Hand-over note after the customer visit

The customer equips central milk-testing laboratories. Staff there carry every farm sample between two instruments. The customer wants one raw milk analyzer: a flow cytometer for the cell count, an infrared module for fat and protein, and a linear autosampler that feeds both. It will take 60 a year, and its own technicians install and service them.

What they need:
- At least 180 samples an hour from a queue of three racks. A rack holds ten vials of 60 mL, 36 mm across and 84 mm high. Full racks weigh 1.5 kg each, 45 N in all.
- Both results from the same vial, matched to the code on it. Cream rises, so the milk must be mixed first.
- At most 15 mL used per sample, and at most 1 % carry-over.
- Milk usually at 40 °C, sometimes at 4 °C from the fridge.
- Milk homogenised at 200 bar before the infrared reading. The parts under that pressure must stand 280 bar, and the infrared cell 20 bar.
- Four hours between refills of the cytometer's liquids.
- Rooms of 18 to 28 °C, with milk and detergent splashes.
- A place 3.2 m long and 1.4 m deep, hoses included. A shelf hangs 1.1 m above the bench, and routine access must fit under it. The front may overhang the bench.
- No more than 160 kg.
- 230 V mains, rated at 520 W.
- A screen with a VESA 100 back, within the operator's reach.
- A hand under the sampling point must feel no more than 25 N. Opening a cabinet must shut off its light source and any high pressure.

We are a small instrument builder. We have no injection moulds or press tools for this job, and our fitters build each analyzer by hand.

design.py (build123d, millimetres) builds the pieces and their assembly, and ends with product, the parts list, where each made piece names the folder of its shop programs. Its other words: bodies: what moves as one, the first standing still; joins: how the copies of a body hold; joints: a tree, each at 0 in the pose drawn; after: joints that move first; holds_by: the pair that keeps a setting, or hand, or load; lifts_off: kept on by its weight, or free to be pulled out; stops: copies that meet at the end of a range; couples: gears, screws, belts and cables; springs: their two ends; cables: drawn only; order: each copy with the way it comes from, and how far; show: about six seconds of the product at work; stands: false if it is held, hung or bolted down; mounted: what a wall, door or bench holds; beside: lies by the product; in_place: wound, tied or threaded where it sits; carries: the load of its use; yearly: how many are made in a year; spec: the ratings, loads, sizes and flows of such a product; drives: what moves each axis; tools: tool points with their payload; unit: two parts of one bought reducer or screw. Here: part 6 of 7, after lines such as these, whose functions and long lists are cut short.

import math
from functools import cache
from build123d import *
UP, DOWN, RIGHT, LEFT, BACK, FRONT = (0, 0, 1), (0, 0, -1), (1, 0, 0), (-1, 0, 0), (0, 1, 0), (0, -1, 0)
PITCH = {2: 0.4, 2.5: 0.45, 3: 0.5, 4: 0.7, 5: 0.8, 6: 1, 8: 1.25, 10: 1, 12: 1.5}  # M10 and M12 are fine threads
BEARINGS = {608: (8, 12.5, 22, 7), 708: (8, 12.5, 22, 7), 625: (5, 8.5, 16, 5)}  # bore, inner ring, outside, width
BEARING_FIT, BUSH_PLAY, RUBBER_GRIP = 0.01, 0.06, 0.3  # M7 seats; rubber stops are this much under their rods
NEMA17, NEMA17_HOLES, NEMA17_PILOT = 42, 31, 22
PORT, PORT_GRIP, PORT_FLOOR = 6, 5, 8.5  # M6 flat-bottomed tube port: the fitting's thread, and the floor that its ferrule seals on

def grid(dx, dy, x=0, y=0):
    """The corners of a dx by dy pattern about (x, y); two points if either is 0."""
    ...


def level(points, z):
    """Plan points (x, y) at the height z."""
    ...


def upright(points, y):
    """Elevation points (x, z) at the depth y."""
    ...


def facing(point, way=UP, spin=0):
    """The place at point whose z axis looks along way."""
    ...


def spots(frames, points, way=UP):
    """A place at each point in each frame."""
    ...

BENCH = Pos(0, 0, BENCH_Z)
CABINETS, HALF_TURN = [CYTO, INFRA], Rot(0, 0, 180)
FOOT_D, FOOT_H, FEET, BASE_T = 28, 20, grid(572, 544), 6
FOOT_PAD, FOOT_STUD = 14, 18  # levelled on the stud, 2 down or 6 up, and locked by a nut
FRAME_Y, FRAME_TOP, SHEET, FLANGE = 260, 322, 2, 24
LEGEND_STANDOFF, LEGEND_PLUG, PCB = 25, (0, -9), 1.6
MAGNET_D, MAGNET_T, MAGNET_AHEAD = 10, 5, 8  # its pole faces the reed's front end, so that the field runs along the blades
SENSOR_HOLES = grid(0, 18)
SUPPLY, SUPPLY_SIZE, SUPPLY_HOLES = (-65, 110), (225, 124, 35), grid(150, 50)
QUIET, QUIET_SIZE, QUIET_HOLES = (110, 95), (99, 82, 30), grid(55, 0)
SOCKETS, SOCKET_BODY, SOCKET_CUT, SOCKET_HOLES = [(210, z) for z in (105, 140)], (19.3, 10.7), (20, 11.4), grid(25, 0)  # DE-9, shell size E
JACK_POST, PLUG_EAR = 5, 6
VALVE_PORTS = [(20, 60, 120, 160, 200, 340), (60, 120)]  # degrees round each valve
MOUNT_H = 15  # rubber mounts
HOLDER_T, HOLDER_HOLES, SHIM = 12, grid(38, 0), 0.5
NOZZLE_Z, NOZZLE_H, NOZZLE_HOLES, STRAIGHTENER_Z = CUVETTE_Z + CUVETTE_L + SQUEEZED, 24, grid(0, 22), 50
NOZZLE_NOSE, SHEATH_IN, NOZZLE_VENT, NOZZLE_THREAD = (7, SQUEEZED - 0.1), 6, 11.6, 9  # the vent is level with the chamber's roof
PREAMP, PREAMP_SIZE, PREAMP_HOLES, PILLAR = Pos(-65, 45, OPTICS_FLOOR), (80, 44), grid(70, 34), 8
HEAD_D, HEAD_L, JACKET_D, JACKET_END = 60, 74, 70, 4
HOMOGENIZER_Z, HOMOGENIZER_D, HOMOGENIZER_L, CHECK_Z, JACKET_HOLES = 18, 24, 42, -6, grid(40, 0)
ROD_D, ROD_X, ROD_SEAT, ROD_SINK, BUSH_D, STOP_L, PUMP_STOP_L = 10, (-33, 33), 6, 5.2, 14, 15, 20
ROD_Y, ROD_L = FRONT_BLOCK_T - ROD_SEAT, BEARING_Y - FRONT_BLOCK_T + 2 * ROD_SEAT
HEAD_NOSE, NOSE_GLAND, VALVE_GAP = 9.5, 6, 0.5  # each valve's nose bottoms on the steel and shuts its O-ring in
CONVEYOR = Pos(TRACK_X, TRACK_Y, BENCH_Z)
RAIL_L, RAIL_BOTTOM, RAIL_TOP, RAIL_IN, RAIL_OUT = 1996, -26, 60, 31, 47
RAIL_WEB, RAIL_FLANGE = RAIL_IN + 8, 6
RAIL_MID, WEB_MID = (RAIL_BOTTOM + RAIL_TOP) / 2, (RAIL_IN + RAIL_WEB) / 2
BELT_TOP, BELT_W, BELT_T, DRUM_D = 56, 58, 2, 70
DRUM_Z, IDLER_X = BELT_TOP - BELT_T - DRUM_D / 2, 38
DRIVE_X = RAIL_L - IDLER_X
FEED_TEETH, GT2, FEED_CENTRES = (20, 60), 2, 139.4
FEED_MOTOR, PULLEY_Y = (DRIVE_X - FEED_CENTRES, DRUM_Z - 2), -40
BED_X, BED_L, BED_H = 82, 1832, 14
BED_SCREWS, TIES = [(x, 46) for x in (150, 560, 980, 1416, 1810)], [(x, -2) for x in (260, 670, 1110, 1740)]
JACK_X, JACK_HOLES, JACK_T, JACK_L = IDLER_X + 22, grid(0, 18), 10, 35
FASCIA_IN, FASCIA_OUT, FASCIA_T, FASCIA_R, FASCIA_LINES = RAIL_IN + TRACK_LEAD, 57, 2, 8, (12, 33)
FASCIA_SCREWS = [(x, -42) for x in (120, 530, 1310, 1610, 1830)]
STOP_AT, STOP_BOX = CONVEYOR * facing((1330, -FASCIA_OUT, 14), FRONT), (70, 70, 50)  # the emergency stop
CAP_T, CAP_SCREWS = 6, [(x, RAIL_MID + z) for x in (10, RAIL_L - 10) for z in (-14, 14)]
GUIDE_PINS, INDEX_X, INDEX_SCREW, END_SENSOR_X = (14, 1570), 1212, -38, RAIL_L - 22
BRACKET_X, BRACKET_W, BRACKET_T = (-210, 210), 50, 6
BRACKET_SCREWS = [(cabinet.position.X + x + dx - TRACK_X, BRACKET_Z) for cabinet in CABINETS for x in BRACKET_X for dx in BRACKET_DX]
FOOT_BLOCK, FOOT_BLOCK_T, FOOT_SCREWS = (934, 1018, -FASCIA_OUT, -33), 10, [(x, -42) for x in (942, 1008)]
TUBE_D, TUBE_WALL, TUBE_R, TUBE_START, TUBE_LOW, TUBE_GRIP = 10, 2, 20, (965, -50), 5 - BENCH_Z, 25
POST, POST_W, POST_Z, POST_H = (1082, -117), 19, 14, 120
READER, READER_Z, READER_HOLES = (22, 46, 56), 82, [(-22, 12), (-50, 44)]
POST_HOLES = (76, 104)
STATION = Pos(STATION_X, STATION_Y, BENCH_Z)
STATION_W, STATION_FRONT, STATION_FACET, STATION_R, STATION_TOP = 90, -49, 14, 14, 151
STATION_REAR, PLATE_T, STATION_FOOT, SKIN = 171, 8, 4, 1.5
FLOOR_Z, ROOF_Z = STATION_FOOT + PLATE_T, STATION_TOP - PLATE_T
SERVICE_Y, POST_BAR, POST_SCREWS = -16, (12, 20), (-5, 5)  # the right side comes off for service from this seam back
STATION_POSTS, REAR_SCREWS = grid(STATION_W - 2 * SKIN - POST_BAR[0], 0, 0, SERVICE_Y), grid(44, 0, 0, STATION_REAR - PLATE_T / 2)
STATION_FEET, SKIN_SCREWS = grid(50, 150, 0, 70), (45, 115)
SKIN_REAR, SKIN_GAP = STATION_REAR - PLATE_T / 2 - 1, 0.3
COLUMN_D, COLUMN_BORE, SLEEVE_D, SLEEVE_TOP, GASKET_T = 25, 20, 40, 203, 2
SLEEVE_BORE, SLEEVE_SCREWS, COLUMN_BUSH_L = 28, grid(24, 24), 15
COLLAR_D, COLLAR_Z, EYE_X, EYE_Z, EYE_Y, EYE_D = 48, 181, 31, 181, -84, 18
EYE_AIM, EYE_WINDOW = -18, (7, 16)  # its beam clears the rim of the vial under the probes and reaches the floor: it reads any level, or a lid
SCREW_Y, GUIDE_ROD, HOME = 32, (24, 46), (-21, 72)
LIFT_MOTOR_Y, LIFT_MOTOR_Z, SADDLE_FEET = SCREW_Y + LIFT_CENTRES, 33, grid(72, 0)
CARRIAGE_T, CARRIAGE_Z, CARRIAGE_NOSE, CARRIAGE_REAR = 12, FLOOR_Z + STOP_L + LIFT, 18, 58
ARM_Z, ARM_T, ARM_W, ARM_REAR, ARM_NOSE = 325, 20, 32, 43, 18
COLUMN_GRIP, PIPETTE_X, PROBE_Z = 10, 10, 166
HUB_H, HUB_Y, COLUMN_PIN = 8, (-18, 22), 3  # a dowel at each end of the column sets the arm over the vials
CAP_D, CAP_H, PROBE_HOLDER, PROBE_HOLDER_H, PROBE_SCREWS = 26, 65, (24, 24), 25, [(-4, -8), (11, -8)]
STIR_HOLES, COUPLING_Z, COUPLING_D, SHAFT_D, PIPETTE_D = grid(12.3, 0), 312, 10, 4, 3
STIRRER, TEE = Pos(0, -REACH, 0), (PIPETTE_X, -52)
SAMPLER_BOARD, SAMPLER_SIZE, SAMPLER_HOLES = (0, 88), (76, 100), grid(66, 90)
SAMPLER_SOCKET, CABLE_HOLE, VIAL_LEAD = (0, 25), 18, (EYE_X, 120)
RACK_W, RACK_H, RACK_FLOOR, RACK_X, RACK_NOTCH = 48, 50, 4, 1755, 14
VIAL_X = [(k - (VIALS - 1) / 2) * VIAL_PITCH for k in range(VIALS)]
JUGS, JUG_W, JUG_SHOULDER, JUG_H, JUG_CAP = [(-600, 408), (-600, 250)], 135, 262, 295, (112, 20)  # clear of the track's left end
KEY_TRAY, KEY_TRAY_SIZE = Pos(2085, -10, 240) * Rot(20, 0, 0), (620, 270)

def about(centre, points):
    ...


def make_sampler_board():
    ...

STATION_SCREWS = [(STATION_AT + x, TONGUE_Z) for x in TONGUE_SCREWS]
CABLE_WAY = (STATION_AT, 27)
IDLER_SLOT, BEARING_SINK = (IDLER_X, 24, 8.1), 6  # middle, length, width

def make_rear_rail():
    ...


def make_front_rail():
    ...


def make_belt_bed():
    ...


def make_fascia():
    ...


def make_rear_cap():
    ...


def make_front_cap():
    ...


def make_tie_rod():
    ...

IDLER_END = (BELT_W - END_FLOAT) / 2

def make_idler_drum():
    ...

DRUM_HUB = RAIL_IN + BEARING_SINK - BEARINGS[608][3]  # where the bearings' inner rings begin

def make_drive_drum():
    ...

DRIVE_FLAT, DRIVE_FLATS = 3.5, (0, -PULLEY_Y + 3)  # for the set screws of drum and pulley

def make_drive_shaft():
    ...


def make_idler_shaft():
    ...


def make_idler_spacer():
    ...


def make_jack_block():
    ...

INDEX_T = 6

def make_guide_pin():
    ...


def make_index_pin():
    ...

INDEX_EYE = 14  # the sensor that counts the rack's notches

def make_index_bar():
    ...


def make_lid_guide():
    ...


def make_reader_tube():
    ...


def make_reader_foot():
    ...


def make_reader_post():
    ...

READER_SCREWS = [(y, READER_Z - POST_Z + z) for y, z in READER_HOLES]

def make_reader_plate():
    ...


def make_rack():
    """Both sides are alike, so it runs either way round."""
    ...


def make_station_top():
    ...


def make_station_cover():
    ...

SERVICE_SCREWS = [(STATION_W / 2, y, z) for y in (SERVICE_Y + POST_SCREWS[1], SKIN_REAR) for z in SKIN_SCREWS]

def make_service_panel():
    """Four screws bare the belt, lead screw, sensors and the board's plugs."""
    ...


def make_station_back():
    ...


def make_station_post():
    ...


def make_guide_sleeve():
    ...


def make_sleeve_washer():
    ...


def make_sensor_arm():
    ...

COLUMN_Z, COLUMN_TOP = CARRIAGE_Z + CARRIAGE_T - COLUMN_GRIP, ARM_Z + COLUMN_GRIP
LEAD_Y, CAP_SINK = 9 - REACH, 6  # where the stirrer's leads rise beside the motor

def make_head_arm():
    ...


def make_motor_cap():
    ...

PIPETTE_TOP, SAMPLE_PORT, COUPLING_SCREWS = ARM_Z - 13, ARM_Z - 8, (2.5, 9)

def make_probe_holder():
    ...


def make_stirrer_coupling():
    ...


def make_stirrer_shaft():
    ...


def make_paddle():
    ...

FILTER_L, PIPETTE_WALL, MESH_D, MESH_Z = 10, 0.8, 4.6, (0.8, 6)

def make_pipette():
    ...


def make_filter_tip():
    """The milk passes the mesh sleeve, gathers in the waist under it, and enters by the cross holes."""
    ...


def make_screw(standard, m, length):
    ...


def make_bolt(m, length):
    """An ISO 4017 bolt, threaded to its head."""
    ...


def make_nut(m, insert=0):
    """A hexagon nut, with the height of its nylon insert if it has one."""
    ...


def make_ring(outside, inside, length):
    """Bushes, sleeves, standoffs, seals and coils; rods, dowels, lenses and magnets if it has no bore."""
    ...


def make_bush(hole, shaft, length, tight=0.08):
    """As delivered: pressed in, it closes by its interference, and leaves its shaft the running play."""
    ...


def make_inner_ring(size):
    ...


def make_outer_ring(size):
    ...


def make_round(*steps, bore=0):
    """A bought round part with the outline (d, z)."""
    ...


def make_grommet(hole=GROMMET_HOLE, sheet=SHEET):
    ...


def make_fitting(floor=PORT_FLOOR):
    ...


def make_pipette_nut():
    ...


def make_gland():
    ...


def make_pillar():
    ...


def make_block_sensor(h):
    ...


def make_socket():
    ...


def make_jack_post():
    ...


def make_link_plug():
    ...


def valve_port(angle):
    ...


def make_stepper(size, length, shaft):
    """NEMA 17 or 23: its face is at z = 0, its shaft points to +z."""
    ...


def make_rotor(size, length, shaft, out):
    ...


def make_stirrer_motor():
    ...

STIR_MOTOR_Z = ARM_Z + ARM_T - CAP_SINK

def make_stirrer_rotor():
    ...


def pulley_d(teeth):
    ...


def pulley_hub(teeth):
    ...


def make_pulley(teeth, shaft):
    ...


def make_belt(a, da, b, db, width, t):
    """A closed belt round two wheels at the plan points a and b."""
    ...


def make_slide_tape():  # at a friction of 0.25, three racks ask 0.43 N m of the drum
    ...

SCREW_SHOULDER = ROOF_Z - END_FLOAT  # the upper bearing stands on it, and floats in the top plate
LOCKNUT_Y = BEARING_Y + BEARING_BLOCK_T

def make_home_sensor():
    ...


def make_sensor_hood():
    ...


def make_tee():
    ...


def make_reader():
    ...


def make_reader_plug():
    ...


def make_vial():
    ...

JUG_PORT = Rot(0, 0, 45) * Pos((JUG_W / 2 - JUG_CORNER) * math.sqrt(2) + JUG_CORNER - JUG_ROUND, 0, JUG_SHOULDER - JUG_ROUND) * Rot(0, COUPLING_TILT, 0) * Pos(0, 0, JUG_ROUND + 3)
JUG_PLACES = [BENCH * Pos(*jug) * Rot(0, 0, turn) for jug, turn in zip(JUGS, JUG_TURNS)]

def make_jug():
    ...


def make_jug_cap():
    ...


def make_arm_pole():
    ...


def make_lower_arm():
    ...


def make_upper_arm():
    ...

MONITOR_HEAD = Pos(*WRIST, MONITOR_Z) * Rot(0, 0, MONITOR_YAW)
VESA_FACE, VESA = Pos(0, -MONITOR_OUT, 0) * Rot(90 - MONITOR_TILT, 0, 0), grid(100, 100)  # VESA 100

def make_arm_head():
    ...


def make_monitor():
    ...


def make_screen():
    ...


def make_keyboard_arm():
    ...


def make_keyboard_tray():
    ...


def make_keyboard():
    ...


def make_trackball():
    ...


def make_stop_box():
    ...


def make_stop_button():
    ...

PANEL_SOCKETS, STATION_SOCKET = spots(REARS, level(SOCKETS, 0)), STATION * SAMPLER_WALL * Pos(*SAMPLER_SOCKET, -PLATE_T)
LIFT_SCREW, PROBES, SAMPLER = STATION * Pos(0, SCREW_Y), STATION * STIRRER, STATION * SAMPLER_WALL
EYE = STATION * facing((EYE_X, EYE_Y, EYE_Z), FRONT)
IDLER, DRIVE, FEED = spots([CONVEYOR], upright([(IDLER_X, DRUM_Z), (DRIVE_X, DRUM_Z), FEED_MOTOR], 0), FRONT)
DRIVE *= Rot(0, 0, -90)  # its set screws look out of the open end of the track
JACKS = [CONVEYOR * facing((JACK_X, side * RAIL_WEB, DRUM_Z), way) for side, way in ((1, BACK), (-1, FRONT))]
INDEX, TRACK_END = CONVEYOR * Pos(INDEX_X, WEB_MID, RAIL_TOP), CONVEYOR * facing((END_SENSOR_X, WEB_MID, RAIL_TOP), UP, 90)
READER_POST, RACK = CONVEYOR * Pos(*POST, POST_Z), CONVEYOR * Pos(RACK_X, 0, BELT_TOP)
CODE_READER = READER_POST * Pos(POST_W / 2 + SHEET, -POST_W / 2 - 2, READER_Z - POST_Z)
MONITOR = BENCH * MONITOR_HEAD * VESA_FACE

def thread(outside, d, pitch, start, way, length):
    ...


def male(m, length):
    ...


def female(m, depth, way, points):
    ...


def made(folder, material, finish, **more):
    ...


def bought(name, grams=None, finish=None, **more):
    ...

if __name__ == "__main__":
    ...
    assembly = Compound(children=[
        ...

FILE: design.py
        STATION * facing((0, -CARRIAGE_NOSE, COLUMN_Z + COLUMN_GRIP / 2), BACK) * make_ring(COLUMN_PIN, 0, 8),  # Dowel 3x8-1
        STATION * facing((COLUMN_D / 2 - 0.02 + 5, 0, COLUMN_Z + COLUMN_GRIP / 2), RIGHT) * make_screw("ISO4026", 4, 5),  # Set screw M4x5-1
        STATION * Pos(0, 0, FLOOR_Z + 7.15) * make_belt((0, SCREW_Y), pulley_d(20), (0, LIFT_MOTOR_Y), pulley_d(20), 6, 0.8),  # Lift belt-1
        STATION * Pos(*GUIDE_ROD, CARRIAGE_Z + CARRIAGE_T) * make_ring(16, ROD_D - RUBBER_GRIP, ROOF_Z - CARRIAGE_Z - CARRIAGE_T),  # Stop ring-1
        *[place * make_station_post() for place in spots([STATION], level(STATION_POSTS, 0))],  # Station post
        SAMPLER * make_station_back(),  # Station back-1
        *[place * make_pillar() for place in spots([SAMPLER], level(about(SAMPLER_BOARD, SAMPLER_HOLES), 0))],  # Pillar
        SAMPLER * Pos(*SAMPLER_BOARD, PILLAR) * make_sampler_board(),  # Sampler board-1
        *[place * make_screw("ISO7380", 3, 6) for place in spots([SAMPLER], level(about(SAMPLER_BOARD, SAMPLER_HOLES), PILLAR + PCB))],  # Button screw M3x6
        STATION_SOCKET * make_socket(),  # Socket-5
        *[place * Rot(0, 0, 30) * make_jack_post() for place in spots([STATION_SOCKET], level(SOCKET_HOLES, -1), DOWN)],  # Jack post
        STATION_SOCKET * make_link_plug(),  # Link plug-4
        *[place * make_screw("ISO7380", 3, 10) for place in spots([STATION_SOCKET], level(SOCKET_HOLES, -1 - JACK_POST - PLUG_EAR), DOWN)],  # Button screw M3x10
        *[place * make_screw("ISO10642", 4, 16) for place in spots([STATION], level(REAR_SCREWS, STATION_FOOT), DOWN)],  # Countersunk screw M4x16
        *[place * make_screw("ISO10642", 4, 16) for place in spots([STATION], level(STATION_POSTS, STATION_FOOT), DOWN)],  # Countersunk screw M4x16
        STATION * make_station_top(),  # Station top-1
        LIFT_SCREW * Pos(0, 0, SCREW_SHOULDER) * make_outer_ring(625),  # Outer ring 625-2
        LIFT_SCREW * Pos(0, 0, SCREW_SHOULDER) * make_inner_ring(625),  # Inner ring 625-2
        STATION * facing((*HOME, ROOF_Z), DOWN) * make_home_sensor(),  # Home sensor-1
        *[place * make_screw("ISO7380", 3, 6) for place in spots([STATION], level(about(HOME, grid(18, 0)), ROOF_Z - 3), DOWN)],  # Button screw M3x6
        STATION * Pos(0, 0, STATION_TOP) * make_sleeve_washer(),  # Sleeve washer-1
        STATION * make_guide_sleeve(),  # Guide sleeve-1
        *[place * make_screw("ISO4762", 3, 16) for place in spots([STATION], level(SLEEVE_SCREWS, ROOF_Z), DOWN)],  # Cap screw M3x16
        STATION * Pos(0, 0, ROOF_Z) * make_bush(SLEEVE_BORE, COLUMN_D - 0.04, COLUMN_BUSH_L),  # Column bush-1
        STATION * Pos(0, 0, SLEEVE_TOP - COLUMN_BUSH_L) * make_bush(SLEEVE_BORE, COLUMN_D - 0.04, COLUMN_BUSH_L),  # Column bush-2
        *[place * make_screw("ISO10642", 4, 16) for place in spots([STATION], level(REAR_SCREWS, STATION_TOP))],  # Countersunk screw M4x16
        *[place * make_screw("ISO10642", 4, 16) for place in spots([STATION], level(STATION_POSTS, STATION_TOP))],  # Countersunk screw M4x16
        STATION * make_station_cover(),  # Station cover-1
        STATION * facing((0, STATION_FRONT, CABLE_WAY[1]), BACK) * make_grommet(CABLE_HOLE, SKIN),  # Station grommet-1
        *[place * make_screw("ISO7380", 3, 6) for place in spots([STATION], [(-STATION_W / 2, SKIN_REAR, z) for z in SKIN_SCREWS], LEFT)],  # Button screw M3x6
        *[place * make_screw("ISO7380", 3, 6) for place in spots([STATION], [(STATION_W / 2, SERVICE_Y + POST_SCREWS[0], z) for z in SKIN_SCREWS], RIGHT)],  # Button screw M3x6
        STATION * make_service_panel(),  # Service panel-1
        *[place * make_screw("ISO7380", 3, 6) for place in spots([STATION], SERVICE_SCREWS, RIGHT)],  # Button screw M3x6
        STATION * make_sensor_arm(),  # Sensor arm-1
        STATION * facing((0, SLEEVE_D / 2 + 4, (COLLAR_Z + SLEEVE_TOP) / 2), BACK) * make_screw("ISO4026", 4, 4),  # Set screw M4x4-1
        EYE * make_round((EYE_D, -10), (EYE_D, 18)),  # Vial sensor-1
        EYE * Pos(0, 0, 18) * Rot(0, 0, EYE_AIM) * make_sensor_hood(),  # Sensor hood-1
        EYE * make_round((8, -56), (12, -46), (12, -38), (EYE_D - 0.5, -38), (EYE_D - 0.5, -10)),  # Sensor plug-1
        EYE * make_round((14, -46), (15, -45), (15, -39), (14, -38), bore=12),  # Sensor ring-1
        STATION * Pos(EYE_X, EYE_Y, EYE_Z + EYE_D / 2 + 12) * make_screw("ISO4026", 4, 12),  # Set screw M4x12-3
        # Head
        STATION * Pos(0, 0, ARM_Z) * make_head_arm(),  # Head arm-1
        PROBES * Pos(0, 0, STIR_MOTOR_Z) * make_stirrer_motor(),  # Stirrer motor-1
        PROBES * Pos(0, 0, STIR_MOTOR_Z) * make_stirrer_rotor(),  # Stirrer rotor-1
        *[place * make_screw("ISO4762", 2, 6) for place in spots([PROBES], level(STIR_HOLES, STIR_MOTOR_Z - 4), DOWN)],  # Cap screw M2x6
        PROBES * Pos(0, 0, ARM_Z + ARM_T) * make_motor_cap(),  # Motor cap-1
        PROBES * facing((CAP_D / 2 - 1.05 + 4, 0, ARM_Z + ARM_T - CAP_SINK / 2), RIGHT) * make_screw("ISO4026", 3, 4),  # Set screw M3x4-1
        PROBES * Pos(0, 0, COUPLING_Z) * make_stirrer_coupling(),  # Stirrer coupling-1
        PROBES * facing((0, 1 + 3, COUPLING_Z + COUPLING_SCREWS[1]), BACK) * make_screw("ISO4026", 2.5, 3),  # Set screw M2.5x3-1
        PROBES * Pos(0, 0, ARM_Z) * make_probe_holder(),  # Probe holder-1
        *[place * make_screw("ISO4762", 2.5, 30) for place in spots([PROBES], level(PROBE_SCREWS, ARM_Z - PROBE_HOLDER_H), DOWN)],  # Cap screw M2.5x30
        PROBES * make_stirrer_shaft(),  # Stirrer shaft-1
        PROBES * Pos(0, 0, PROBE_Z) * make_paddle(),  # Paddle-1
        PROBES * facing((0, SHAFT_D / 2 + 3, COUPLING_Z + COUPLING_SCREWS[0]), BACK) * make_screw("ISO4026", 2.5, 3),  # Set screw M2.5x3-2
        PROBES * Pos(PIPETTE_X, 0, PROBE_Z + FILTER_L - 4) * make_pipette(),  # Pipette-1
        PROBES * Pos(PIPETTE_X, 0, PROBE_Z) * make_filter_tip(),  # Filter tip-1
        PROBES * Pos(PIPETTE_X, 0, PROBE_Z + MESH_Z[0]) * make_ring(5, MESH_D + 0.04, MESH_Z[1] - MESH_Z[0]),  # Mesh sleeve-1
        PROBES * facing((PIPETTE_X, 0, ARM_Z - PROBE_HOLDER_H), DOWN) * make_pipette_nut(),  # Pipette nut-1
        PROBES * facing((PIPETTE_X, PROBE_HOLDER[1] / 2, SAMPLE_PORT), BACK) * make_fitting(),  # Fitting-16
        STATION * Pos(*TEE, ARM_Z - 10) * make_tee(),  # Splitter tee-1
        STATION * facing((*TEE, ARM_Z - 10), DOWN) * make_screw("ISO4762", 2.5, 14),  # Cap screw M2.5x14-1
        STATION * facing((0, HUB_Y[1], ARM_Z - HUB_H / 2), FRONT) * make_ring(COLUMN_PIN, 0, 12),  # Dowel 3x12-1
        STATION * facing((0.02 - COLUMN_D / 2 - 4, 0, ARM_Z + COLUMN_GRIP / 2), LEFT) * make_screw("ISO4026", 4, 4),  # Set screw M4x4-2
        # Conveyor
        CONVEYOR * make_rear_rail(),  # Rear rail-1
        CONVEYOR * Pos(BED_X, 0) * make_belt_bed(),  # Belt bed-1
        CONVEYOR * Pos(BED_X, 0, BELT_TOP - BELT_T) * make_slide_tape(),  # Slide tape-1
        *[place * make_tie_rod() for place in spots([CONVEYOR], upright(TIES, 0), BACK)],  # Tie rod
        *[place * make_screw("ISO7380", 4, 14) for place in spots([CONVEYOR], upright(BED_SCREWS, RAIL_WEB), BACK)],  # Button screw M4x14
        *[place * make_screw("ISO4762", 5, 16) for place in spots([CONVEYOR], upright(TIES, RAIL_WEB), BACK)],  # Cap screw M5x16
        DRIVE * Pos(0, 0, -RAIL_IN - BEARING_SINK) * make_outer_ring(608),  # Outer ring 608-1
        DRIVE * Pos(0, 0, -RAIL_IN - BEARING_SINK) * make_inner_ring(608),  # Inner ring 608-1
        DRIVE * make_drive_shaft(),  # Drive shaft-1
        DRIVE * make_drive_drum(),  # Drive drum-1
        DRIVE * facing((0, DRIVE_FLAT + 12, 0), BACK) * make_screw("ISO4026", 5, 12),  # Set screw M5x12-1
        IDLER * make_idler_drum(),  # Idler drum-1
        IDLER * Pos(0, 0, -IDLER_END) * make_outer_ring(608),  # Outer ring 608-2
        IDLER * Pos(0, 0, -IDLER_END) * make_inner_ring(608),  # Inner ring 608-2
        IDLER * Pos(0, 0, IDLER_END - BEARINGS[608][3]) * make_outer_ring(608),  # Outer ring 608-3
        IDLER * Pos(0, 0, IDLER_END - BEARINGS[608][3]) * make_inner_ring(608),  # Inner ring 608-3
        IDLER * make_idler_shaft(),  # Idler shaft-1
        *[place * make_idler_spacer() for place in [IDLER * facing((0, 0, side * IDLER_END), way) for side, way in ((1, UP), (-1, DOWN))]],  # Idler spacer
        CONVEYOR * facing((0, BELT_W / 2, 0), FRONT) * make_belt((IDLER_X, DRUM_Z), DRUM_D, (DRIVE_X, DRUM_Z), DRUM_D, BELT_W, BELT_T),  # Conveyor belt-1
        CONVEYOR * make_front_rail(),  # Front rail-1
        DRIVE * Pos(0, 0, DRUM_HUB) * make_outer_ring(608),  # Outer ring 608-4
        DRIVE * Pos(0, 0, DRUM_HUB) * make_inner_ring(608),  # Inner ring 608-4

        FEED * Pos(0, 0, RAIL_IN) * make_stepper(NEMA17, 48, 5),  # Feed motor-1
        FEED * Pos(0, 0, RAIL_IN) * make_rotor(NEMA17, 48, 5, 23),  # Feed rotor-1
        *[place * make_ring(7, 3.2, 0.5) for place in spots([FEED], level(grid(NEMA17_HOLES, NEMA17_HOLES), RAIL_WEB))],  # Washer M3
        *[place * make_screw("ISO7380", 3, 12) for place in spots([FEED], level(grid(NEMA17_HOLES, NEMA17_HOLES), RAIL_WEB + 0.5))],  # Button screw M3x12
        *[place * make_screw("ISO7380", 4, 14) for place in spots([CONVEYOR], upright(BED_SCREWS, -RAIL_WEB), FRONT)],  # Button screw M4x14
        *[place * make_screw("ISO4762", 5, 16) for place in spots([CONVEYOR], upright(TIES, -RAIL_WEB), FRONT)],  # Cap screw M5x16
        FEED * Pos(0, 0, -PULLEY_Y) * make_pulley(20, 5),  # Pulley 20-3
        FEED * Pos(0, 0, -PULLEY_Y) * facing((0, 2.5 + 5, 3), BACK) * make_screw("ISO4026", 3, 5),  # Set screw M3x5-6
        DRIVE * Pos(0, 0, -PULLEY_Y) * make_pulley(60, 8),  # Pulley 60-1
        DRIVE * Pos(0, 0, -PULLEY_Y) * facing((0, DRIVE_FLAT + 5, 3), BACK) * make_screw("ISO4026", 3, 5),  # Set screw M3x5-7
        CONVEYOR * facing((0, PULLEY_Y - 7, 0), FRONT) * make_belt(FEED_MOTOR, pulley_d(FEED_TEETH[0]), (DRIVE_X, DRUM_Z), pulley_d(FEED_TEETH[1]), 6, 0.8),  # Feed belt-1
        JACKS[0] * make_jack_block(),  # Jack block-1
        JACKS[0] * facing((6, 0, JACK_T / 2), RIGHT, 30) * make_nut(4),  # Nut M4-1
        JACKS[0] * facing((IDLER_X + 4 + JACK_L - JACK_X, 0, JACK_T / 2), RIGHT, 30) * make_bolt(4, JACK_L),  # Jack bolt-1
        JACKS[1] * make_jack_block(),  # Jack block-2
        JACKS[1] * facing((6, 0, JACK_T / 2), RIGHT, 30) * make_nut(4),  # Nut M4-2
        JACKS[1] * facing((IDLER_X + 4 + JACK_L - JACK_X, 0, JACK_T / 2), RIGHT, 30) * make_bolt(4, JACK_L),  # Jack bolt-2
        *[place * make_screw("ISO7380", 3, 16) for place in spots(JACKS, level(JACK_HOLES, JACK_T))],  # Button screw M3x16
        *[place * make_rear_cap() for place in [CONVEYOR * Pos(0, 0, RAIL_MID), CONVEYOR * Pos(RAIL_L, 0, RAIL_MID) * Rot(0, 180, 0)]],  # Rear cap
        *[place * make_front_cap() for place in [CONVEYOR * Pos(0, 0, RAIL_MID) * Rot(180, 0, 0), CONVEYOR * Pos(RAIL_L, 0, RAIL_MID) * HALF_TURN]],  # Front cap
        *[place * make_screw("ISO7380", 3, 12) for place in spots([CONVEYOR], upright(CAP_SCREWS, RAIL_WEB + 5), BACK)],  # Button screw M3x12
        *[place * make_screw("ISO7380", 3, 12) for place in spots([CONVEYOR], upright(CAP_SCREWS, -RAIL_WEB - 5), FRONT)],  # Button screw M3x12
        *[place * make_guide_pin() for place in spots([CONVEYOR], [(x, WEB_MID, RAIL_TOP) for x in GUIDE_PINS])],  # Guide pin
        INDEX * make_index_bar(),  # Index bar-1
        INDEX * Pos(0, 0, INDEX_T) * make_index_pin(),  # Index pin-1
        INDEX * Pos(INDEX_SCREW, 0, INDEX_T) * make_screw("ISO7380", 3, 12),  # Button screw M3x12-13
        INDEX * facing((INDEX_EYE, 6, INDEX_T / 2), BACK) * make_round((3, -10), (3, 0), (5, 0), (5, 4), (3, 8)),  # Index sensor-1
        TRACK_END * make_block_sensor(5),  # End sensor-1
        *[place * make_screw("ISO7380", 3, 8) for place in spots([TRACK_END], level(SENSOR_HOLES, 3))],  # Button screw M3x8
        CONVEYOR * make_lid_guide(),  # Lid guide-1
        *[place * make_ring(15, 5.3, 2) for place in spots([CONVEYOR], upright(BRACKET_SCREWS, RAIL_WEB + BRACKET_T), BACK)],  # Washer M5
        *[place * make_screw("ISO4762", 5, 14) for place in spots([CONVEYOR], upright(BRACKET_SCREWS, RAIL_WEB + BRACKET_T + 2), BACK)],  # Cap screw M5x14
        *[place * make_screw("ISO4762", 4, 16) for place in spots([CONVEYOR], upright(STATION_SCREWS, RAIL_IN), FRONT)],  # Cap screw M4x16
        CONVEYOR * make_fascia(),  # Fascia-1
        *[place * make_screw("ISO7380", 4, 8) for place in spots([CONVEYOR], level(FASCIA_SCREWS, RAIL_BOTTOM - FASCIA_T), DOWN)],  # Button screw M4x8
        # Code reader
        CONVEYOR * Pos(0, 0, RAIL_BOTTOM - FASCIA_T) * make_reader_foot(),  # Reader foot-1
        *[place * make_screw("ISO7380", 4, 18) for place in spots([CONVEYOR], level(FOOT_SCREWS, RAIL_BOTTOM - FASCIA_T - FOOT_BLOCK_T), DOWN)],  # Button screw M4x18
        CONVEYOR * make_reader_tube(),  # Reader tube-1
        CONVEYOR * Pos(*TUBE_START, RAIL_BOTTOM - 10) * make_ring(TUBE_D - 2 * TUBE_WALL - 0.04, 4.2, 14),  # Cable sleeve-1
        CONVEYOR * facing((TUBE_START[0], TUBE_START[1] + TUBE_D / 2 + 10, RAIL_BOTTOM - FASCIA_T - FOOT_BLOCK_T / 2), BACK) * make_screw("ISO4026", 4, 10),  # Set screw M4x10-1
        READER_POST * make_reader_post(),  # Reader post-1
        READER_POST * facing((-TUBE_D / 2 - 5, 0, 8), LEFT) * make_screw("ISO4026", 4, 5),  # Set screw M4x5-2
        READER_POST * Pos(0, 0, POST_H) * make_gland(),  # Cable gland-1
        READER_POST * Pos(POST_W / 2, 0) * make_reader_plate(),  # Reader plate-1
        *[place * make_screw("ISO7380", 3, 6) for place in spots([READER_POST], [(POST_W / 2 + SHEET, 0, z) for z in POST_HOLES], RIGHT)],  # Button screw M3x6
        CODE_READER * make_reader(),  # Code reader-1
        CODE_READER * Pos(3.5, -READER[1], 22) * make_reader_plug(),  # Reader plug-1
        *[place * make_screw("ISO7380", 3, 6) for place in spots([READER_POST], [(POST_W / 2, y, z) for y, z in READER_SCREWS], LEFT)],  # Button screw M3x6
        # A rack of samples
        RACK * make_rack(),  # Rack-1
        *[place * make_vial() for place in spots([RACK], [(x, 0, RACK_FLOOR) for x in VIAL_X])],  # Vial
        # Jugs, monitor and keyboard
        *[place * make_jug() for place in JUG_PLACES],  # Jug
        *[place * make_jug_cap() for place in spots(JUG_PLACES, [(0, 0, JUG_H)])],  # Jug cap
        *[place * make_round((9, -8), (9, 0), (18, 0), (18, 5), (12, 5), (12, 18), (8, 20), (6, 26), bore=4) for place in [jug * JUG_PORT for jug in JUG_PLACES]],  # Jug coupling
        BENCH * make_arm_pole(),  # Arm pole-1
        BENCH * make_lower_arm(),  # Lower arm-1
        BENCH * make_upper_arm(),  # Upper arm-1
        BENCH * MONITOR_HEAD * make_arm_head(),  # Arm head-1
        BENCH * make_keyboard_arm(),  # Keyboard arm-1
        BENCH * KEY_TRAY * make_keyboard_tray(),  # Keyboard tray-1
        MONITOR * make_monitor(),  # Monitor-1
        MONITOR * make_screen(),  # Screen-1
        *[place * make_screw("ISO7380", 4, 10) for place in spots([MONITOR], level(VESA, -4), DOWN)],  # Button screw M4x10
        BENCH * KEY_TRAY * Pos(-75, 160 - KEY_TRAY_SIZE[1] / 2, 6) * make_keyboard(),  # Keyboard-1
        BENCH * KEY_TRAY * Pos(230, 150 - KEY_TRAY_SIZE[1] / 2, 6) * make_trackball(),  # Trackball-1
        # Emergency stop
        STOP_AT * make_stop_box(),  # Stop box-1
        STOP_AT * Pos(0, 0, STOP_BOX[2]) * make_stop_button(),  # Stop button-1
    ])

product = {
    "name": "Raw milk analyzer with autosampler",
    "yearly": 60,
    "pieces": {
        "Cytometer base": made("cytometer_base", "mild steel S235", "#e9eae6 paint"),
        "Infrared base": made("infrared_base", "mild steel S235", "#e9eae6 paint"),
        "Side frame": made("side_frame", "steel DC01", "zinc steel"),
        "Drip tray": made("drip_tray", "acetal (POM)", "#efeee8 plastic"),
        "Heater spool": made("heater_spool", "aluminium 6061-T6", "aluminium"),
        "Manifold": made("manifold", "acetal (POM)", "#efeee8 plastic"),
        "Optical housing": made("optical_housing", "aluminium 6061-T6", "#1a1b1d anodised"),
        "Cell carrier": made("cell_carrier", "acetal (POM)", "black plastic"),
        "Optic holder": made("optic_holder", "aluminium 6061-T6", "#1a1b1d anodised"),
        "Lens barrel": made("lens_barrel", "aluminium 6061-T6", "#1a1b1d anodised"),
        "Slit stop": made("slit_stop", "stainless steel 304", "stainless steel"),
        "Preamplifier board": made("preamplifier_board", "FR4", "green plastic"),
        "Optical lid": made("optical_lid", "aluminium 5052-H32", "#1a1b1d anodised"),
        "Sheath nozzle": made("sheath_nozzle", "stainless steel 316", "stainless steel", threads=female(10, NOZZLE_THREAD, DOWN, [(0, 0, NOZZLE_H - 2)])),
        "Needle holder": made("needle_holder", "stainless steel 316", "stainless steel", threads=male(10, NOZZLE_THREAD + 0.3)),
        "Flow straightener": made("flow_straightener", "stainless steel 316", "stainless steel"),
        "Mixing chamber": made("mixing_chamber", "acetal (POM)", "#efeee8 plastic"),
        "Infrared box": made("infrared_box", "aluminium 6061-T6", "aluminium"),
        "Infrared lid": made("infrared_lid", "aluminium 5052-H32", "aluminium"),
        "Inner cell half": made("inner_cell_half", "stainless steel 316", "stainless steel"),
        "Outer cell half": made("outer_cell_half", "stainless steel 316", "stainless steel"),
        "Crosshead": made("crosshead", "aluminium 6061-T6", "aluminium"),
        "Ram": made("ram", "aluminium 6061-T6", "aluminium"),
        "Bearing block": made("bearing_block", "aluminium 6061-T6", "aluminium"),
        "Front block": made("front_block", "aluminium 6061-T6", "aluminium"),
        "Pump head": made("pump_head", "stainless steel 316", "stainless steel", threads=female(10, 7.5, DOWN, [(0, HOMOGENIZER_Z, HEAD_L)])),
        "Motor plate": made("motor_plate", "aluminium 6061-T6", "aluminium"),
        "Cytometer wall": made("cytometer_wall", "steel DC01", "#1b1c1e paint"),
        "Legend board": made("legend_board", "FR4", "green plastic"),
        "Mullion": made("mullion", "ABS", "black plastic"),
        "Ledge": made("ledge", "acetal (POM)", "black plastic"),
        "Infrared wall": made("infrared_wall", "steel DC01", "#1b1c1e paint"),
        "Pump jacket": made("pump_jacket", "acetal (POM)", "black plastic"),
        "Homogenizer": made("homogenizer", "stainless steel 316", "stainless steel", threads=male(10, JACKET_END + VALVE_GAP + 6)),
        "Valve spring": made("valve_spring", "stainless steel 304", "stainless steel"),
        "Spring plug": made("spring_plug", "stainless steel 316", "stainless steel"),
        "Rear panel": made("rear_panel", "steel DC01", "light grey paint"),
        "Vent hood": made("vent_hood", "aluminium 5052-H32", "light grey paint"),
        "Controller board": made("controller_board", "FR4", "green plastic"),
        "Lower former": made("lower_former", "ABS", "black plastic"),
        "Lower side": made("lower_side", "ABS", "#e9eae6 paint"),
        "Left post": made("left_post", "aluminium 5052-H32", "#e9eae6 paint"),
        "Right post": made("right_post", "aluminium 5052-H32", "#e9eae6 paint"),
        "Upper former": made("upper_former", "ABS", "black plastic"),
        "Upper side": made("upper_side", "ABS", "#e9eae6 paint"),
        "Brow": made("brow", "aluminium 5052-H32", "#e9eae6 paint"),
        "Rear brow": made("rear_brow", "aluminium 5052-H32", "#e9eae6 paint"),
        "Left panel": made("left_panel", "acrylic", "#17181c plastic"),
        "Panel rib": made("panel_rib", "ABS", "black plastic"),
        "Right panel": made("right_panel", "acrylic", "#17181c plastic"),
        "Lid skin": made("lid_skin", "aluminium 5052-H32", "#e9eae6 paint"),
        "Lid former": made("lid_former", "ABS", "black plastic"),
        "Grip end": made("grip_end", "ABS", "#e9eae6 paint"),
        "Lid end": made("lid_end", "ABS", "#e9eae6 paint"),
        "Conveyor bracket": made("conveyor_bracket", "mild steel S235", "zinc steel"),
        "Station base": made("station_base", "aluminium 6061-T6", "aluminium"),
        "Motor saddle": made("motor_saddle", "steel DC01", "zinc steel"),
        "Carriage": made("carriage", "aluminium 6061-T6", "aluminium"),
        "Column": made("column", "stainless steel 304", "stainless steel"),
        "Station post": made("station_post", "aluminium 6061-T6", "aluminium"),
        "Station back": made("station_back", "aluminium 6061-T6", "aluminium"),
        "Sampler board": made("sampler_board", "FR4", "green plastic"),
        "Station top": made("station_top", "aluminium 6061-T6", "#e9eae6 paint"),
        "Sleeve washer": made("sleeve_washer", "acetal (POM)", "black plastic"),
        "Guide sleeve": made("guide_sleeve", "stainless steel 304", "stainless steel"),
        "Station cover": made("station_cover", "aluminium 5052-H32", "#e9eae6 paint"),
        "Sensor arm": made("sensor_arm", "aluminium 6061-T6", "#1a1b1d anodised"),
        "Head arm": made("head_arm", "aluminium 6061-T6", "#1a1b1d anodised"),
        "Motor cap": made("motor_cap", "ABS", "#efeee8 plastic"),
        "Stirrer coupling": made("stirrer_coupling", "stainless steel 303", "stainless steel"),
        "Probe holder": made("probe_holder", "acetal (POM)", "black plastic"),
        "Stirrer shaft": made("stirrer_shaft", "stainless steel 316", "stainless steel"),
        "Paddle": made("paddle", "stainless steel 316", "stainless steel"),
        "Pipette": made("pipette", "stainless steel 316", "stainless steel"),
        "Filter tip": made("filter_tip", "stainless steel 316", "stainless steel"),
        "Rear rail": made("rear_rail", "aluminium 6063-T6", "aluminium"),
        "Belt bed": made("belt_bed", "aluminium 6063-T6", "aluminium"),
        "Tie rod": made("tie_rod", "aluminium 6061-T6", "aluminium"),
        "Drive shaft": made("drive_shaft", "stainless steel 304", "stainless steel"),
        "Drive drum": made("drive_drum", "aluminium 6061-T6", "aluminium"),
        "Idler drum": made("idler_drum", "aluminium 6061-T6", "aluminium"),
        "Idler shaft": made("idler_shaft", "stainless steel 304", "stainless steel"),
        "Idler spacer": made("idler_spacer", "stainless steel 303", "stainless steel"),
        "Front rail": made("front_rail", "aluminium 6063-T6", "aluminium"),
        "Jack block": made("jack_block", "aluminium 6061-T6", "aluminium"),
        "Rear cap": made("rear_cap", "acetal (POM)", "black plastic"),
        "Front cap": made("front_cap", "acetal (POM)", "black plastic"),
        "Guide pin": made("guide_pin", "stainless steel 303", "stainless steel", threads=male(4, 8)),
        "Index bar": made("index_bar", "stainless steel 304", "stainless steel"),
        "Index pin": made("index_pin", "stainless steel 303", "stainless steel", threads=male(4, INDEX_T + 6)),
        "Lid guide": made("lid_guide", "stainless steel 304", "stainless steel"),
        "Fascia": made("fascia", "aluminium 6063-T6", "#e9eae6 paint"),
        "Reader foot": made("reader_foot", "aluminium 6061-T6", "aluminium"),
        "Reader tube": made("reader_tube", "stainless steel 304", "stainless steel"),
        "Reader post": made("reader_post", "aluminium 6061-T6", "aluminium"),
        "Reader plate": made("reader_plate", "aluminium 5052-H32", "#1a1b1d anodised"),
        "Rack": made("rack", "acetal (POM)", "#efeee8 plastic"),
        "Service panel": made("service_panel", "aluminium 5052-H32", "#e9eae6 paint"),
        "Breakaway spring": made("breakaway_spring", "stainless steel 304", "stainless steel"),
        "Bearing cap": made("bearing_cap", "steel DC01", "zinc steel"),
        "Plunger guide": made("plunger_guide", "acetal (POM)", "#efeee8 plastic"),
        "Lens mount": made("lens_mount", "aluminium 6061-T6", "#1a1b1d anodised"),
        "Digitizer board": made("digitizer_board", "FR4", "green plastic"),
        "Hinge beam": made("hinge_beam", "mild steel S235", "zinc steel"),
        "Optical bridge": made("optical_bridge", "aluminium 5052-H32", "#1a1b1d anodised"),
        "Laser lid": made("laser_lid", "aluminium 5052-H32", "#1a1b1d anodised"),
        "Cell shim": made("cell_shim", "stainless steel 316", "stainless steel"),
        "Foot": bought("rubber levelling foot 28 x 14 with M8 x 18 stud", 25, "black rubber", material="rubber", threads=[thread(True, 8, PITCH[8], (0, 0, FOOT_PAD), UP, FOOT_STUD)]),
        "Button screw M4x6": bought("ISO7380 M4x6", finish="stainless steel"),
        "Clinch nut M4": bought("CLINCH M4"),
        "Clinch nut M3": bought("CLINCH M3"),
        "Button screw M5x8": bought("ISO7380 M5x8", finish="stainless steel"),
        "Lid switch": bought("reed interlock switch 24 V 0.5 A", 4, "black plastic"),
        "Button screw M3x8": bought("ISO7380 M3x8", finish="stainless steel"),
        "Cap screw M4x20": bought("ISO4762 M4x20", finish="stainless steel"),
        "Heater coil": bought("potted holding coil, 1 m of 1/16 in stainless tube, bore 0.7", 90, "stainless steel"),
        "Cartridge heater": bought("cartridge heater 24 V 45 W with thermistor, thermostat and thermal fuse", 22, "stainless steel"),
        "Set screw M4x12": bought("ISO4026 M4x12", finish="stainless steel"),
        "Cap screw M4x40": bought("ISO4762 M4x40", finish="stainless steel"),
        "Solenoid valve": bought("2/2 isolation solenoid valve 24 V 3 W, PEEK and FKM, flange mount with its gasket", 45, "black plastic"),
        "Cap screw M2.5x10": bought("ISO4762 M2.5x10", finish="stainless steel"),
        "Fitting": bought("PEEK tube fitting M6 with ferrule", 1, "#d9cfb8 plastic", threads=male(PORT, PORT_GRIP)),
        "Rubber mount": bought("rubber mount 20 x 15, M5 stud and socket", 12, "black rubber", threads=male(5, BASE_T) + female(5, 7.5, DOWN, [(0, 0, MOUNT_H)])),
        "Cap screw M5x16": bought("ISO4762 M5x16", finish="stainless steel"),
        "Cap screw M3x12": bought("ISO4762 M3x12", finish="stainless steel"),
        "O-ring 5x1.5": bought("ORING 5x1.5", finish="black rubber"),
        "Cuvette": bought("quartz flow cuvette with focusing cone, channel 0.5", 3, "clear", material="glass"),
        "Set screw M3x5": bought("ISO4026 M3x5", finish="stainless steel"),
        "Lens": bought("achromatic lens 12.7 mm", 1.5, "clear", material="glass"),
        "Fibre collimator": bought("fibre collimator 532 nm", 10, "stainless steel"),
        "Power detector": bought("silicon photodiode in a 20 mm barrel", 14, "stainless steel"),
        "Emission filter": bought("590 nm long-pass filter 12.7 mm", 1, "#d9531e plastic", material="glass"),
        "Laser": bought("fibre-coupled 532 nm laser 20 mW with driver, 24 V 10 W", 320, "aluminium"),
        "Cap screw M3x10": bought("ISO4762 M3x10", finish="stainless steel"),
        "Photomultiplier": bought("photomultiplier module with high-voltage supply, 12 V 0.3 W", 90, "black plastic"),
        "Pillar": bought("hexagon pillar M3 x 8, male and female", 1.3, "brass", threads=male(3, 6) + female(3, 6, DOWN, [(0, 0, PILLAR)])),
        "Button screw M3x6": bought("ISO7380 M3x6", finish="stainless steel"),
        "Button screw M4x10": bought("ISO7380 M4x10", finish="stainless steel"),
        "Cap screw M3x30": bought("ISO4762 M3x30", finish="stainless steel"),
        "Sample needle": bought("tapered stainless sample needle 1/16 in x 54, bore 0.3", 0.8, "stainless steel"),
        "O-ring 8x1": bought("ORING 8x1", finish="black rubber"),
        "Cap screw M4x12": bought("ISO4762 M4x12", finish="stainless steel"),
        "Sheath pump": bought("diaphragm liquid pump 24 V 8 W, with 1.5 bar bypass and fittings for 3.2 mm tube", 220, "dark grey plastic"),
        "Button screw M4x8": bought("ISO7380 M4x8", finish="stainless steel"),
        "Sheath filter": bought("0.2 micron filter capsule on its clip, with inlet-side vent and fittings for 3.2 mm tube", 90, "white plastic"),
        "Pulse damper": bought("polypropylene pulse damper on its clip, with two outlets and fittings for 1.6 or 3.2 mm tube", 70, "light grey plastic"),
        "Sealing washer": bought("bonded sealing washer M5, steel with an FKM lip", 0.4, "stainless steel"),
        "Cap screw M5x20": bought("ISO4762 M5x20", finish="stainless steel"),
        "Interferometer": bought("Michelson interferometer with reference laser and scan mirror on a voice-coil motor, 12 V 6 W", 1100, "#1a1b1d anodised"),
        "Scan mirror": bought("Michelson interferometer with reference laser and scan mirror on a voice-coil motor, 12 V 6 W", 40, "chrome"),
        "Cap screw M4x14": bought("ISO4762 M4x14", finish="stainless steel"),
        "Infrared source": bought("ceramic infrared source 24 V 18 W", 45, "stainless steel"),
        "Parabolic mirror": bought("gold 90 degree off-axis parabolic mirror 25.4 mm, focal length 50.8, with M4 and pin holes", 30, "gold", threads=female(4, 7, UP, [(0, 0, HOLDER_T / 2)])),
        "Focusing mirror": bought("gold 90 degree off-axis parabolic mirror 25.4 mm, focal length 127, with M4 and pin holes", 30, "gold", threads=female(4, 7, UP, [(0, 0, HOLDER_T / 2)])),
        "Desiccant": bought("molecular sieve cartridge", 110, "#4a78b8 plastic"),
        "Feedthrough": bought("hermetic 12-pin connector with gasket", 25, "stainless steel"),
        "Cap screw M3x8": bought("ISO4762 M3x8", finish="stainless steel"),
        "Lid seal": bought("FKM O-ring 300 x 2", 6, "black rubber", material="rubber FKM"),
        "O-ring 19x1.5": bought("ORING 19x1.5", finish="black rubber"),
        "Dowel 3x10": bought("ISO2338 3x10"),
        "Plain gasket": bought("FKM window gasket 24 x 11 x 1.5", 0.6, "black rubber", material="rubber FKM"),
        "Cell window": bought("calcium fluoride window pair 25 x 12 x 3, one drilled, with 0.05 mm PTFE spacer", 2.8, "clear", material="glass"),
        "Cell spacer": bought("calcium fluoride window pair 25 x 12 x 3, one drilled, with 0.05 mm PTFE spacer", 0.02, "white plastic", material="PTFE"),
        "Drilled window": bought("calcium fluoride window pair 25 x 12 x 3, one drilled, with 0.05 mm PTFE spacer", 2.8, "clear", material="glass"),
        "Drilled gasket": bought("FKM window gasket 24 x 11 x 1.5, drilled", 0.6, "black rubber", material="rubber FKM"),
        "Cap screw M4x30": bought("ISO4762 M4x30", finish="stainless steel"),
        "Infrared detector": bought("pyroelectric detector with preamplifier, 12 V 0.2 W", 35, "gold"),
        "Back-pressure valve": bought("stainless back-pressure valve 12 bar", 22, "stainless steel", threads=male(PORT, PORT_GRIP)),
        "Limit sensor": bought("inductive limit sensor 24 V, 1.5 mm on all metals", 8, "#e0b020 plastic"),
        "Crosshead bush": bought("sintered bronze bush 10 x 14 x 30", 16, "bronze"),
        "Ball nut": bought("ball screw 12 x 5 with flanged nut and machined end", 150, "steel"),
        "Ball screw": bought("ball screw 12 x 5 with flanged nut and machined end", 105, "steel", threads=[thread(True, 8, 1, (0, 0, LOCKNUT_Y), UP, 8)]),
        "Cap screw M4x45": bought("ISO4762 M4x45", finish="stainless steel"),
        "Plunger": bought("zirconia plunger 6 x 85 with stainless ferrule", 16, "white plastic", material="ceramic"),
        "Pump rod": bought("hardened and ground guide rod 10 x 187, both ends tapped M5", 111, "steel", threads=female(5, 15, UP, [(0, 0, 0)]) + female(5, 15, DOWN, [(0, 0, ROD_L)])),
        "Stop sleeve": bought("rubber stop sleeve 16 x 10 x 15", 2, "black rubber", material="rubber"),
        "Outer ring 608": bought("BEARING 608"),
        "Inner ring 608": bought("BEARING 608"),
        "Locknut": bought("self-locking bearing nut M8 x 1", 5, "steel", threads=[thread(False, 8, 1, (0, 0, 0), UP, 7.5)]),
        "Plunger seal": bought("fabric-reinforced FKM rod seal 6 x 13 x 4, 400 bar", 1, "black rubber", material="rubber FKM"),
        "Head heater": bought("self-regulating PTC cartridge heater 6 x 50, 24 V 30 W, 45 C, with thermal fuse", 8, "stainless steel"),
        "Cap screw M5x60": bought("ISO4762 M5x60", finish="stainless steel"),
        "Shaft coupling": bought("clamp coupling 8 to 6.35, 20 x 25", 16, "aluminium"),
        "Pump motor": bought("closed-loop NEMA 23 stepper motor with built-in driver, 24 V 3 A 2 N m", 950, "black plastic"),
        "Pump rotor": bought("closed-loop NEMA 23 stepper motor with built-in driver, 24 V 3 A 2 N m", 260, "steel"),
        "Button screw M5x16": bought("ISO7380 M5x16", finish="stainless steel"),
        "Reservoir": bought("insulated stainless flow-through tank 0.25 L for zero liquid, 24 V 40 W with thermostat, thermal fuse and fittings for 3.2 mm tube", 900, "stainless steel"),
        "Rinse pump": bought("diaphragm liquid pump 24 V 8 W, with 1.5 bar bypass and fittings for 3.2 mm tube", 220, "dark grey plastic"),
        "Computer": bought("fanless industrial computer 24 V 30 W", 1300, "dark grey paint"),
        "Legend standoff": bought("STANDOFF M3x25"),
        "Grommet": bought("rubber grommet for an 8 mm hole", 0.3, "black rubber", material="rubber"),
        "Button screw M4x12": bought("ISO7380 M4x12", finish="stainless steel"),
        "Sample drive": bought("syringe pump module 24 V 20 W, 1 mL, with stepper motor, and six-port rotary valve with gear motor", 740, "#1b1c1e paint"),
        "Sample valve": bought("syringe pump module 24 V 20 W, 1 mL, with stepper motor, and six-port rotary valve with gear motor", 40, "black plastic", threads=[thread(False, PORT, 1, p.position, Plane(p).z_dir, -PORT_GRIP - 0.5) for p in map(valve_port, VALVE_PORTS[0])]),
        "Sample valve rotor": bought("syringe pump module 24 V 20 W, 1 mL, with stepper motor, and six-port rotary valve with gear motor", 12, "stainless steel"),
        "Sample barrel": bought("syringe pump module 24 V 20 W, 1 mL, with stepper motor, and six-port rotary valve with gear motor", 10, "clear", material="glass"),
        "Sample plunger": bought("syringe pump module 24 V 20 W, 1 mL, with stepper motor, and six-port rotary valve with gear motor", 25, "stainless steel"),
        "Reagent drive": bought("syringe pump module 24 V 20 W, 1 mL, with stepper motor, and two-port rotary valve with gear motor", 740, "#1b1c1e paint"),
        "Reagent valve": bought("syringe pump module 24 V 20 W, 1 mL, with stepper motor, and two-port rotary valve with gear motor", 40, "black plastic", threads=[thread(False, PORT, 1, p.position, Plane(p).z_dir, -PORT_GRIP - 0.5) for p in map(valve_port, VALVE_PORTS[1])]),
        "Reagent valve rotor": bought("syringe pump module 24 V 20 W, 1 mL, with stepper motor, and two-port rotary valve with gear motor", 12, "stainless steel"),
        "Reagent barrel": bought("syringe pump module 24 V 20 W, 1 mL, with stepper motor, and two-port rotary valve with gear motor", 10, "clear", material="glass"),
        "Reagent plunger": bought("syringe pump module 24 V 20 W, 1 mL, with stepper motor, and two-port rotary valve with gear motor", 25, "stainless steel"),
        "Nut M3": bought("ISO4032 M3", finish="stainless steel"),
        "Red fitting": bought("PEEK tube fitting M6 with short ferrule, red", 1, "#b3231f plastic", threads=male(PORT, PORT_GRIP)),
        "Blue fitting": bought("PEEK tube fitting M6 with short ferrule, blue", 1, "#2440a8 plastic", threads=male(PORT, PORT_GRIP)),
        "Valve fitting": bought("PEEK tube fitting M6 with short ferrule, natural", 1, "#d9cfb8 plastic", threads=male(PORT, PORT_GRIP)),
        "Button screw M3x10": bought("ISO7380 M3x10", finish="stainless steel"),
        "O-ring 3x1.5": bought("ORING 3x1.5", finish="black rubber"),
        "Valve ball": bought("ruby ball 5 mm", 0.26, "#a01830 plastic", material="ceramic"),
        "O-ring 3.5x1": bought("ORING 3.5x1", finish="black rubber"),
        "Set screw M8x8": bought("ISO4026 M8x8", finish="stainless steel"),
        "Check valve": bought("stainless inlet check valve M10 x 1, 400 bar, with swivel elbow for 2.5 mm tube", 28, "stainless steel", threads=male(10, JACKET_END + VALVE_GAP + 6)),
        "Relief valve": bought("stainless relief valve 280 bar with trip switch", 22, "stainless steel", threads=male(PORT, PORT_GRIP)),
        "Board standoff": bought("STANDOFF M3x10"),
        "Power supply": bought("enclosed power supply 110/220 V to 24 V 450 W, with terminal cover", 950, "aluminium", threads=female(4, 5, UP, level(SUPPLY_HOLES, 0))),
        "Analogue supply": bought("low-noise power supply 110/220 V to 12 V 36 W, with terminal cover", 300, "aluminium", threads=female(3, 5, UP, level(QUIET_HOLES, 0))),
        "Fan": bought("fan 92 x 25, 24 V 2 W", 95, "black plastic"),
        "Button screw M4x35": bought("ISO7380 M4x35", finish="stainless steel"),
        "Lock nut M4": bought("ISO10511 M4", finish="stainless steel"),
        "Mains inlet": bought("IEC C14 inlet 250 V 6 A with switch, fuse and filter", 110, "black plastic"),
        "Mains connector": bought("IEC C13 connector 250 V 10 A, moulded on its cord with a strain relief", 30, "black plastic"),
        "Socket": bought("DE-9 panel socket 5 A", 7, "stainless steel"),
        "Link plug": bought("DE-9 cable plug with hood and cable clamp", 22, "grey plastic"),
        "Bulkhead union": bought("PEEK bulkhead union M8, 5 mm hose barb to a fitting for 1.6 or 3.2 mm tube", 2, "#d9cfb8 plastic", threads=[thread(True, 8, PITCH[8], (0, 0, 0), UP, 8)]),
        "Thin nut M8": bought("ISO4035 M8", finish="stainless steel"),
        "Lid magnet": bought(f"MAGNET {MAGNET_D}x{MAGNET_T}"),
        "Hinge leaf": bought("counterbalance hinge, 5.5 N m of spring and 4 N m of friction, with stop", 190, "#1b1c1e paint"),
        "Hinge flap": bought("counterbalance hinge, 5.5 N m of spring and 4 N m of friction, with stop", 120, "#1b1c1e paint"),
        "Button screw M5x12": bought("ISO7380 M5x12", finish="stainless steel"),
        "Station foot": bought("FOOT 12x4"),
        "Dowel 4x14": bought("ISO2338 4x14"),
        "Outer ring 625": bought("BEARING 625"),
        "Inner ring 625": bought("BEARING 625"),
        "Lift motor": bought("NEMA 17 stepper motor 24 V 1 A 0.35 N m", 230, "black plastic", threads=female(3, 5, DOWN, level(grid(NEMA17_HOLES, NEMA17_HOLES), 0))),
        "Lift rotor": bought("NEMA 17 stepper motor 24 V 1 A 0.35 N m", 55, "steel"),
        "Pulley 20": bought("GT2 pulley, 20 teeth, bore 5", 6, "aluminium", threads=female(3, pulley_hub(20) / 2, BACK, [(0, 0, 3)])),
        "Lift rod": bought("hardened and ground stainless guide rod 10 x 141", 87, "stainless steel"),
        "Carriage bush": bought("polymer bush 10 x 14 x 12", 1.4, "#d8d0a0 plastic"),
        "Lead nut": bought("lead screw Tr8 x 8 with polymer nut and machined ends", 3, "black plastic"),
        "Lead screw": bought("lead screw Tr8 x 8 with polymer nut and machined ends", 42, "stainless steel"),
        "Set screw M4x5": bought("ISO4026 M4x5", finish="stainless steel"),
        "Lift belt": bought("GT2 toothed belt 180 x 6", 2, "black rubber", material="rubber"),
        "Stop ring": bought("rubber stop ring 16 x 10 x 4", 0.6, "black rubber", material="rubber"),
        "Countersunk screw M4x16": bought("ISO10642 M4x16", finish="stainless steel"),
        "Home sensor": bought("slotted light gate 24 V", 3, "black plastic"),
        "Cap screw M3x16": bought("ISO4762 M3x16", finish="stainless steel"),
        "Column bush": bought("polymer bush 25 x 28 x 15", 2.7, "#d8d0a0 plastic"),
        "Station grommet": bought("rubber grommet for an 18 mm hole", 0.8, "black rubber", material="rubber"),
        "Set screw M4x4": bought("ISO4026 M4x4", finish="stainless steel"),
        "Vial sensor": bought("M18 laser distance sensor 24 V with right-angle hood and cordset", 15, "#d8c020 plastic"),
        "Sensor hood": bought("M18 laser distance sensor 24 V with right-angle hood and cordset", 8, "black plastic"),
        "Sensor plug": bought("M18 laser distance sensor 24 V with right-angle hood and cordset", 20, "black plastic"),
        "Stirrer motor": bought("DC motor FF-180 with long shaft, 24 V 2 W, 5 mN m", 24, "steel", threads=female(2, 2.6, UP, level(STIR_HOLES, 0))),
        "Stirrer rotor": bought("DC motor FF-180 with long shaft, 24 V 2 W, 5 mN m", 9, "steel"),
        "Cap screw M2x6": bought("ISO4762 M2x6", finish="stainless steel"),
        "Set screw M3x4": bought("ISO4026 M3x4", finish="stainless steel"),
        "Set screw M2.5x3": bought("ISO4026 M2.5x3", finish="stainless steel"),
        "Cap screw M2.5x30": bought("ISO4762 M2.5x30", finish="stainless steel"),
        "Pipette nut": bought("finger-tight PEEK nut M6 with clamping ferrule for 3 mm tube", 0.5, "black plastic", threads=male(PORT, PORT_GRIP)),
        "Splitter tee": bought("PEEK splitter tee for 2.5 mm tube, bore 1.3, with milk thermistor", 4, "black plastic"),
        "Cap screw M2.5x14": bought("ISO4762 M2.5x14", finish="stainless steel"),
        "Button screw M4x14": bought("ISO7380 M4x14", finish="stainless steel"),
        "Set screw M5x12": bought("ISO4026 M5x12", finish="stainless steel"),
        "Conveyor belt": bought("endless polyurethane belt 4060 x 58 x 2 with a low-friction polyester fabric back", 551, "#2b2c30 plastic", material="TPU"),
        "Slide tape": bought("self-adhesive UHMW polyethylene slide tape 58 x 0.5", 50, "black plastic", material="HDPE"),
        "Feed motor": bought("NEMA 17 stepper motor 24 V 1 A 0.45 N m", 290, "black plastic", threads=female(3, 5, DOWN, level(grid(NEMA17_HOLES, NEMA17_HOLES), 0))),
        "Feed rotor": bought("NEMA 17 stepper motor 24 V 1 A 0.45 N m", 70, "steel"),
        "Washer M3": bought("ISO7089 M3", finish="stainless steel"),
        "Button screw M3x12": bought("ISO7380 M3x12", finish="stainless steel"),
        "Pulley 60": bought("GT2 pulley, 60 teeth, bore 8", 32, "aluminium", threads=female(3, pulley_hub(60) / 2, BACK, [(0, 0, 3)])),
        "Feed belt": bought("GT2 toothed belt 360 x 6", 3.5, "black rubber", material="rubber"),
        "Nut M4": bought("ISO4032 M4", finish="stainless steel"),
        "Jack bolt": bought("ISO4017 M4x35", finish="stainless steel"),
        "Button screw M3x16": bought("ISO7380 M3x16", finish="stainless steel"),
        "Index sensor": bought("M3 reflective optical sensor 24 V", 1, "stainless steel", threads=male(3, 10)),
        "End sensor": bought("optical end-of-track sensor 24 V", 4, "light grey plastic"),
        "Cap screw M5x14": bought("ISO4762 M5x14", finish="stainless steel"),
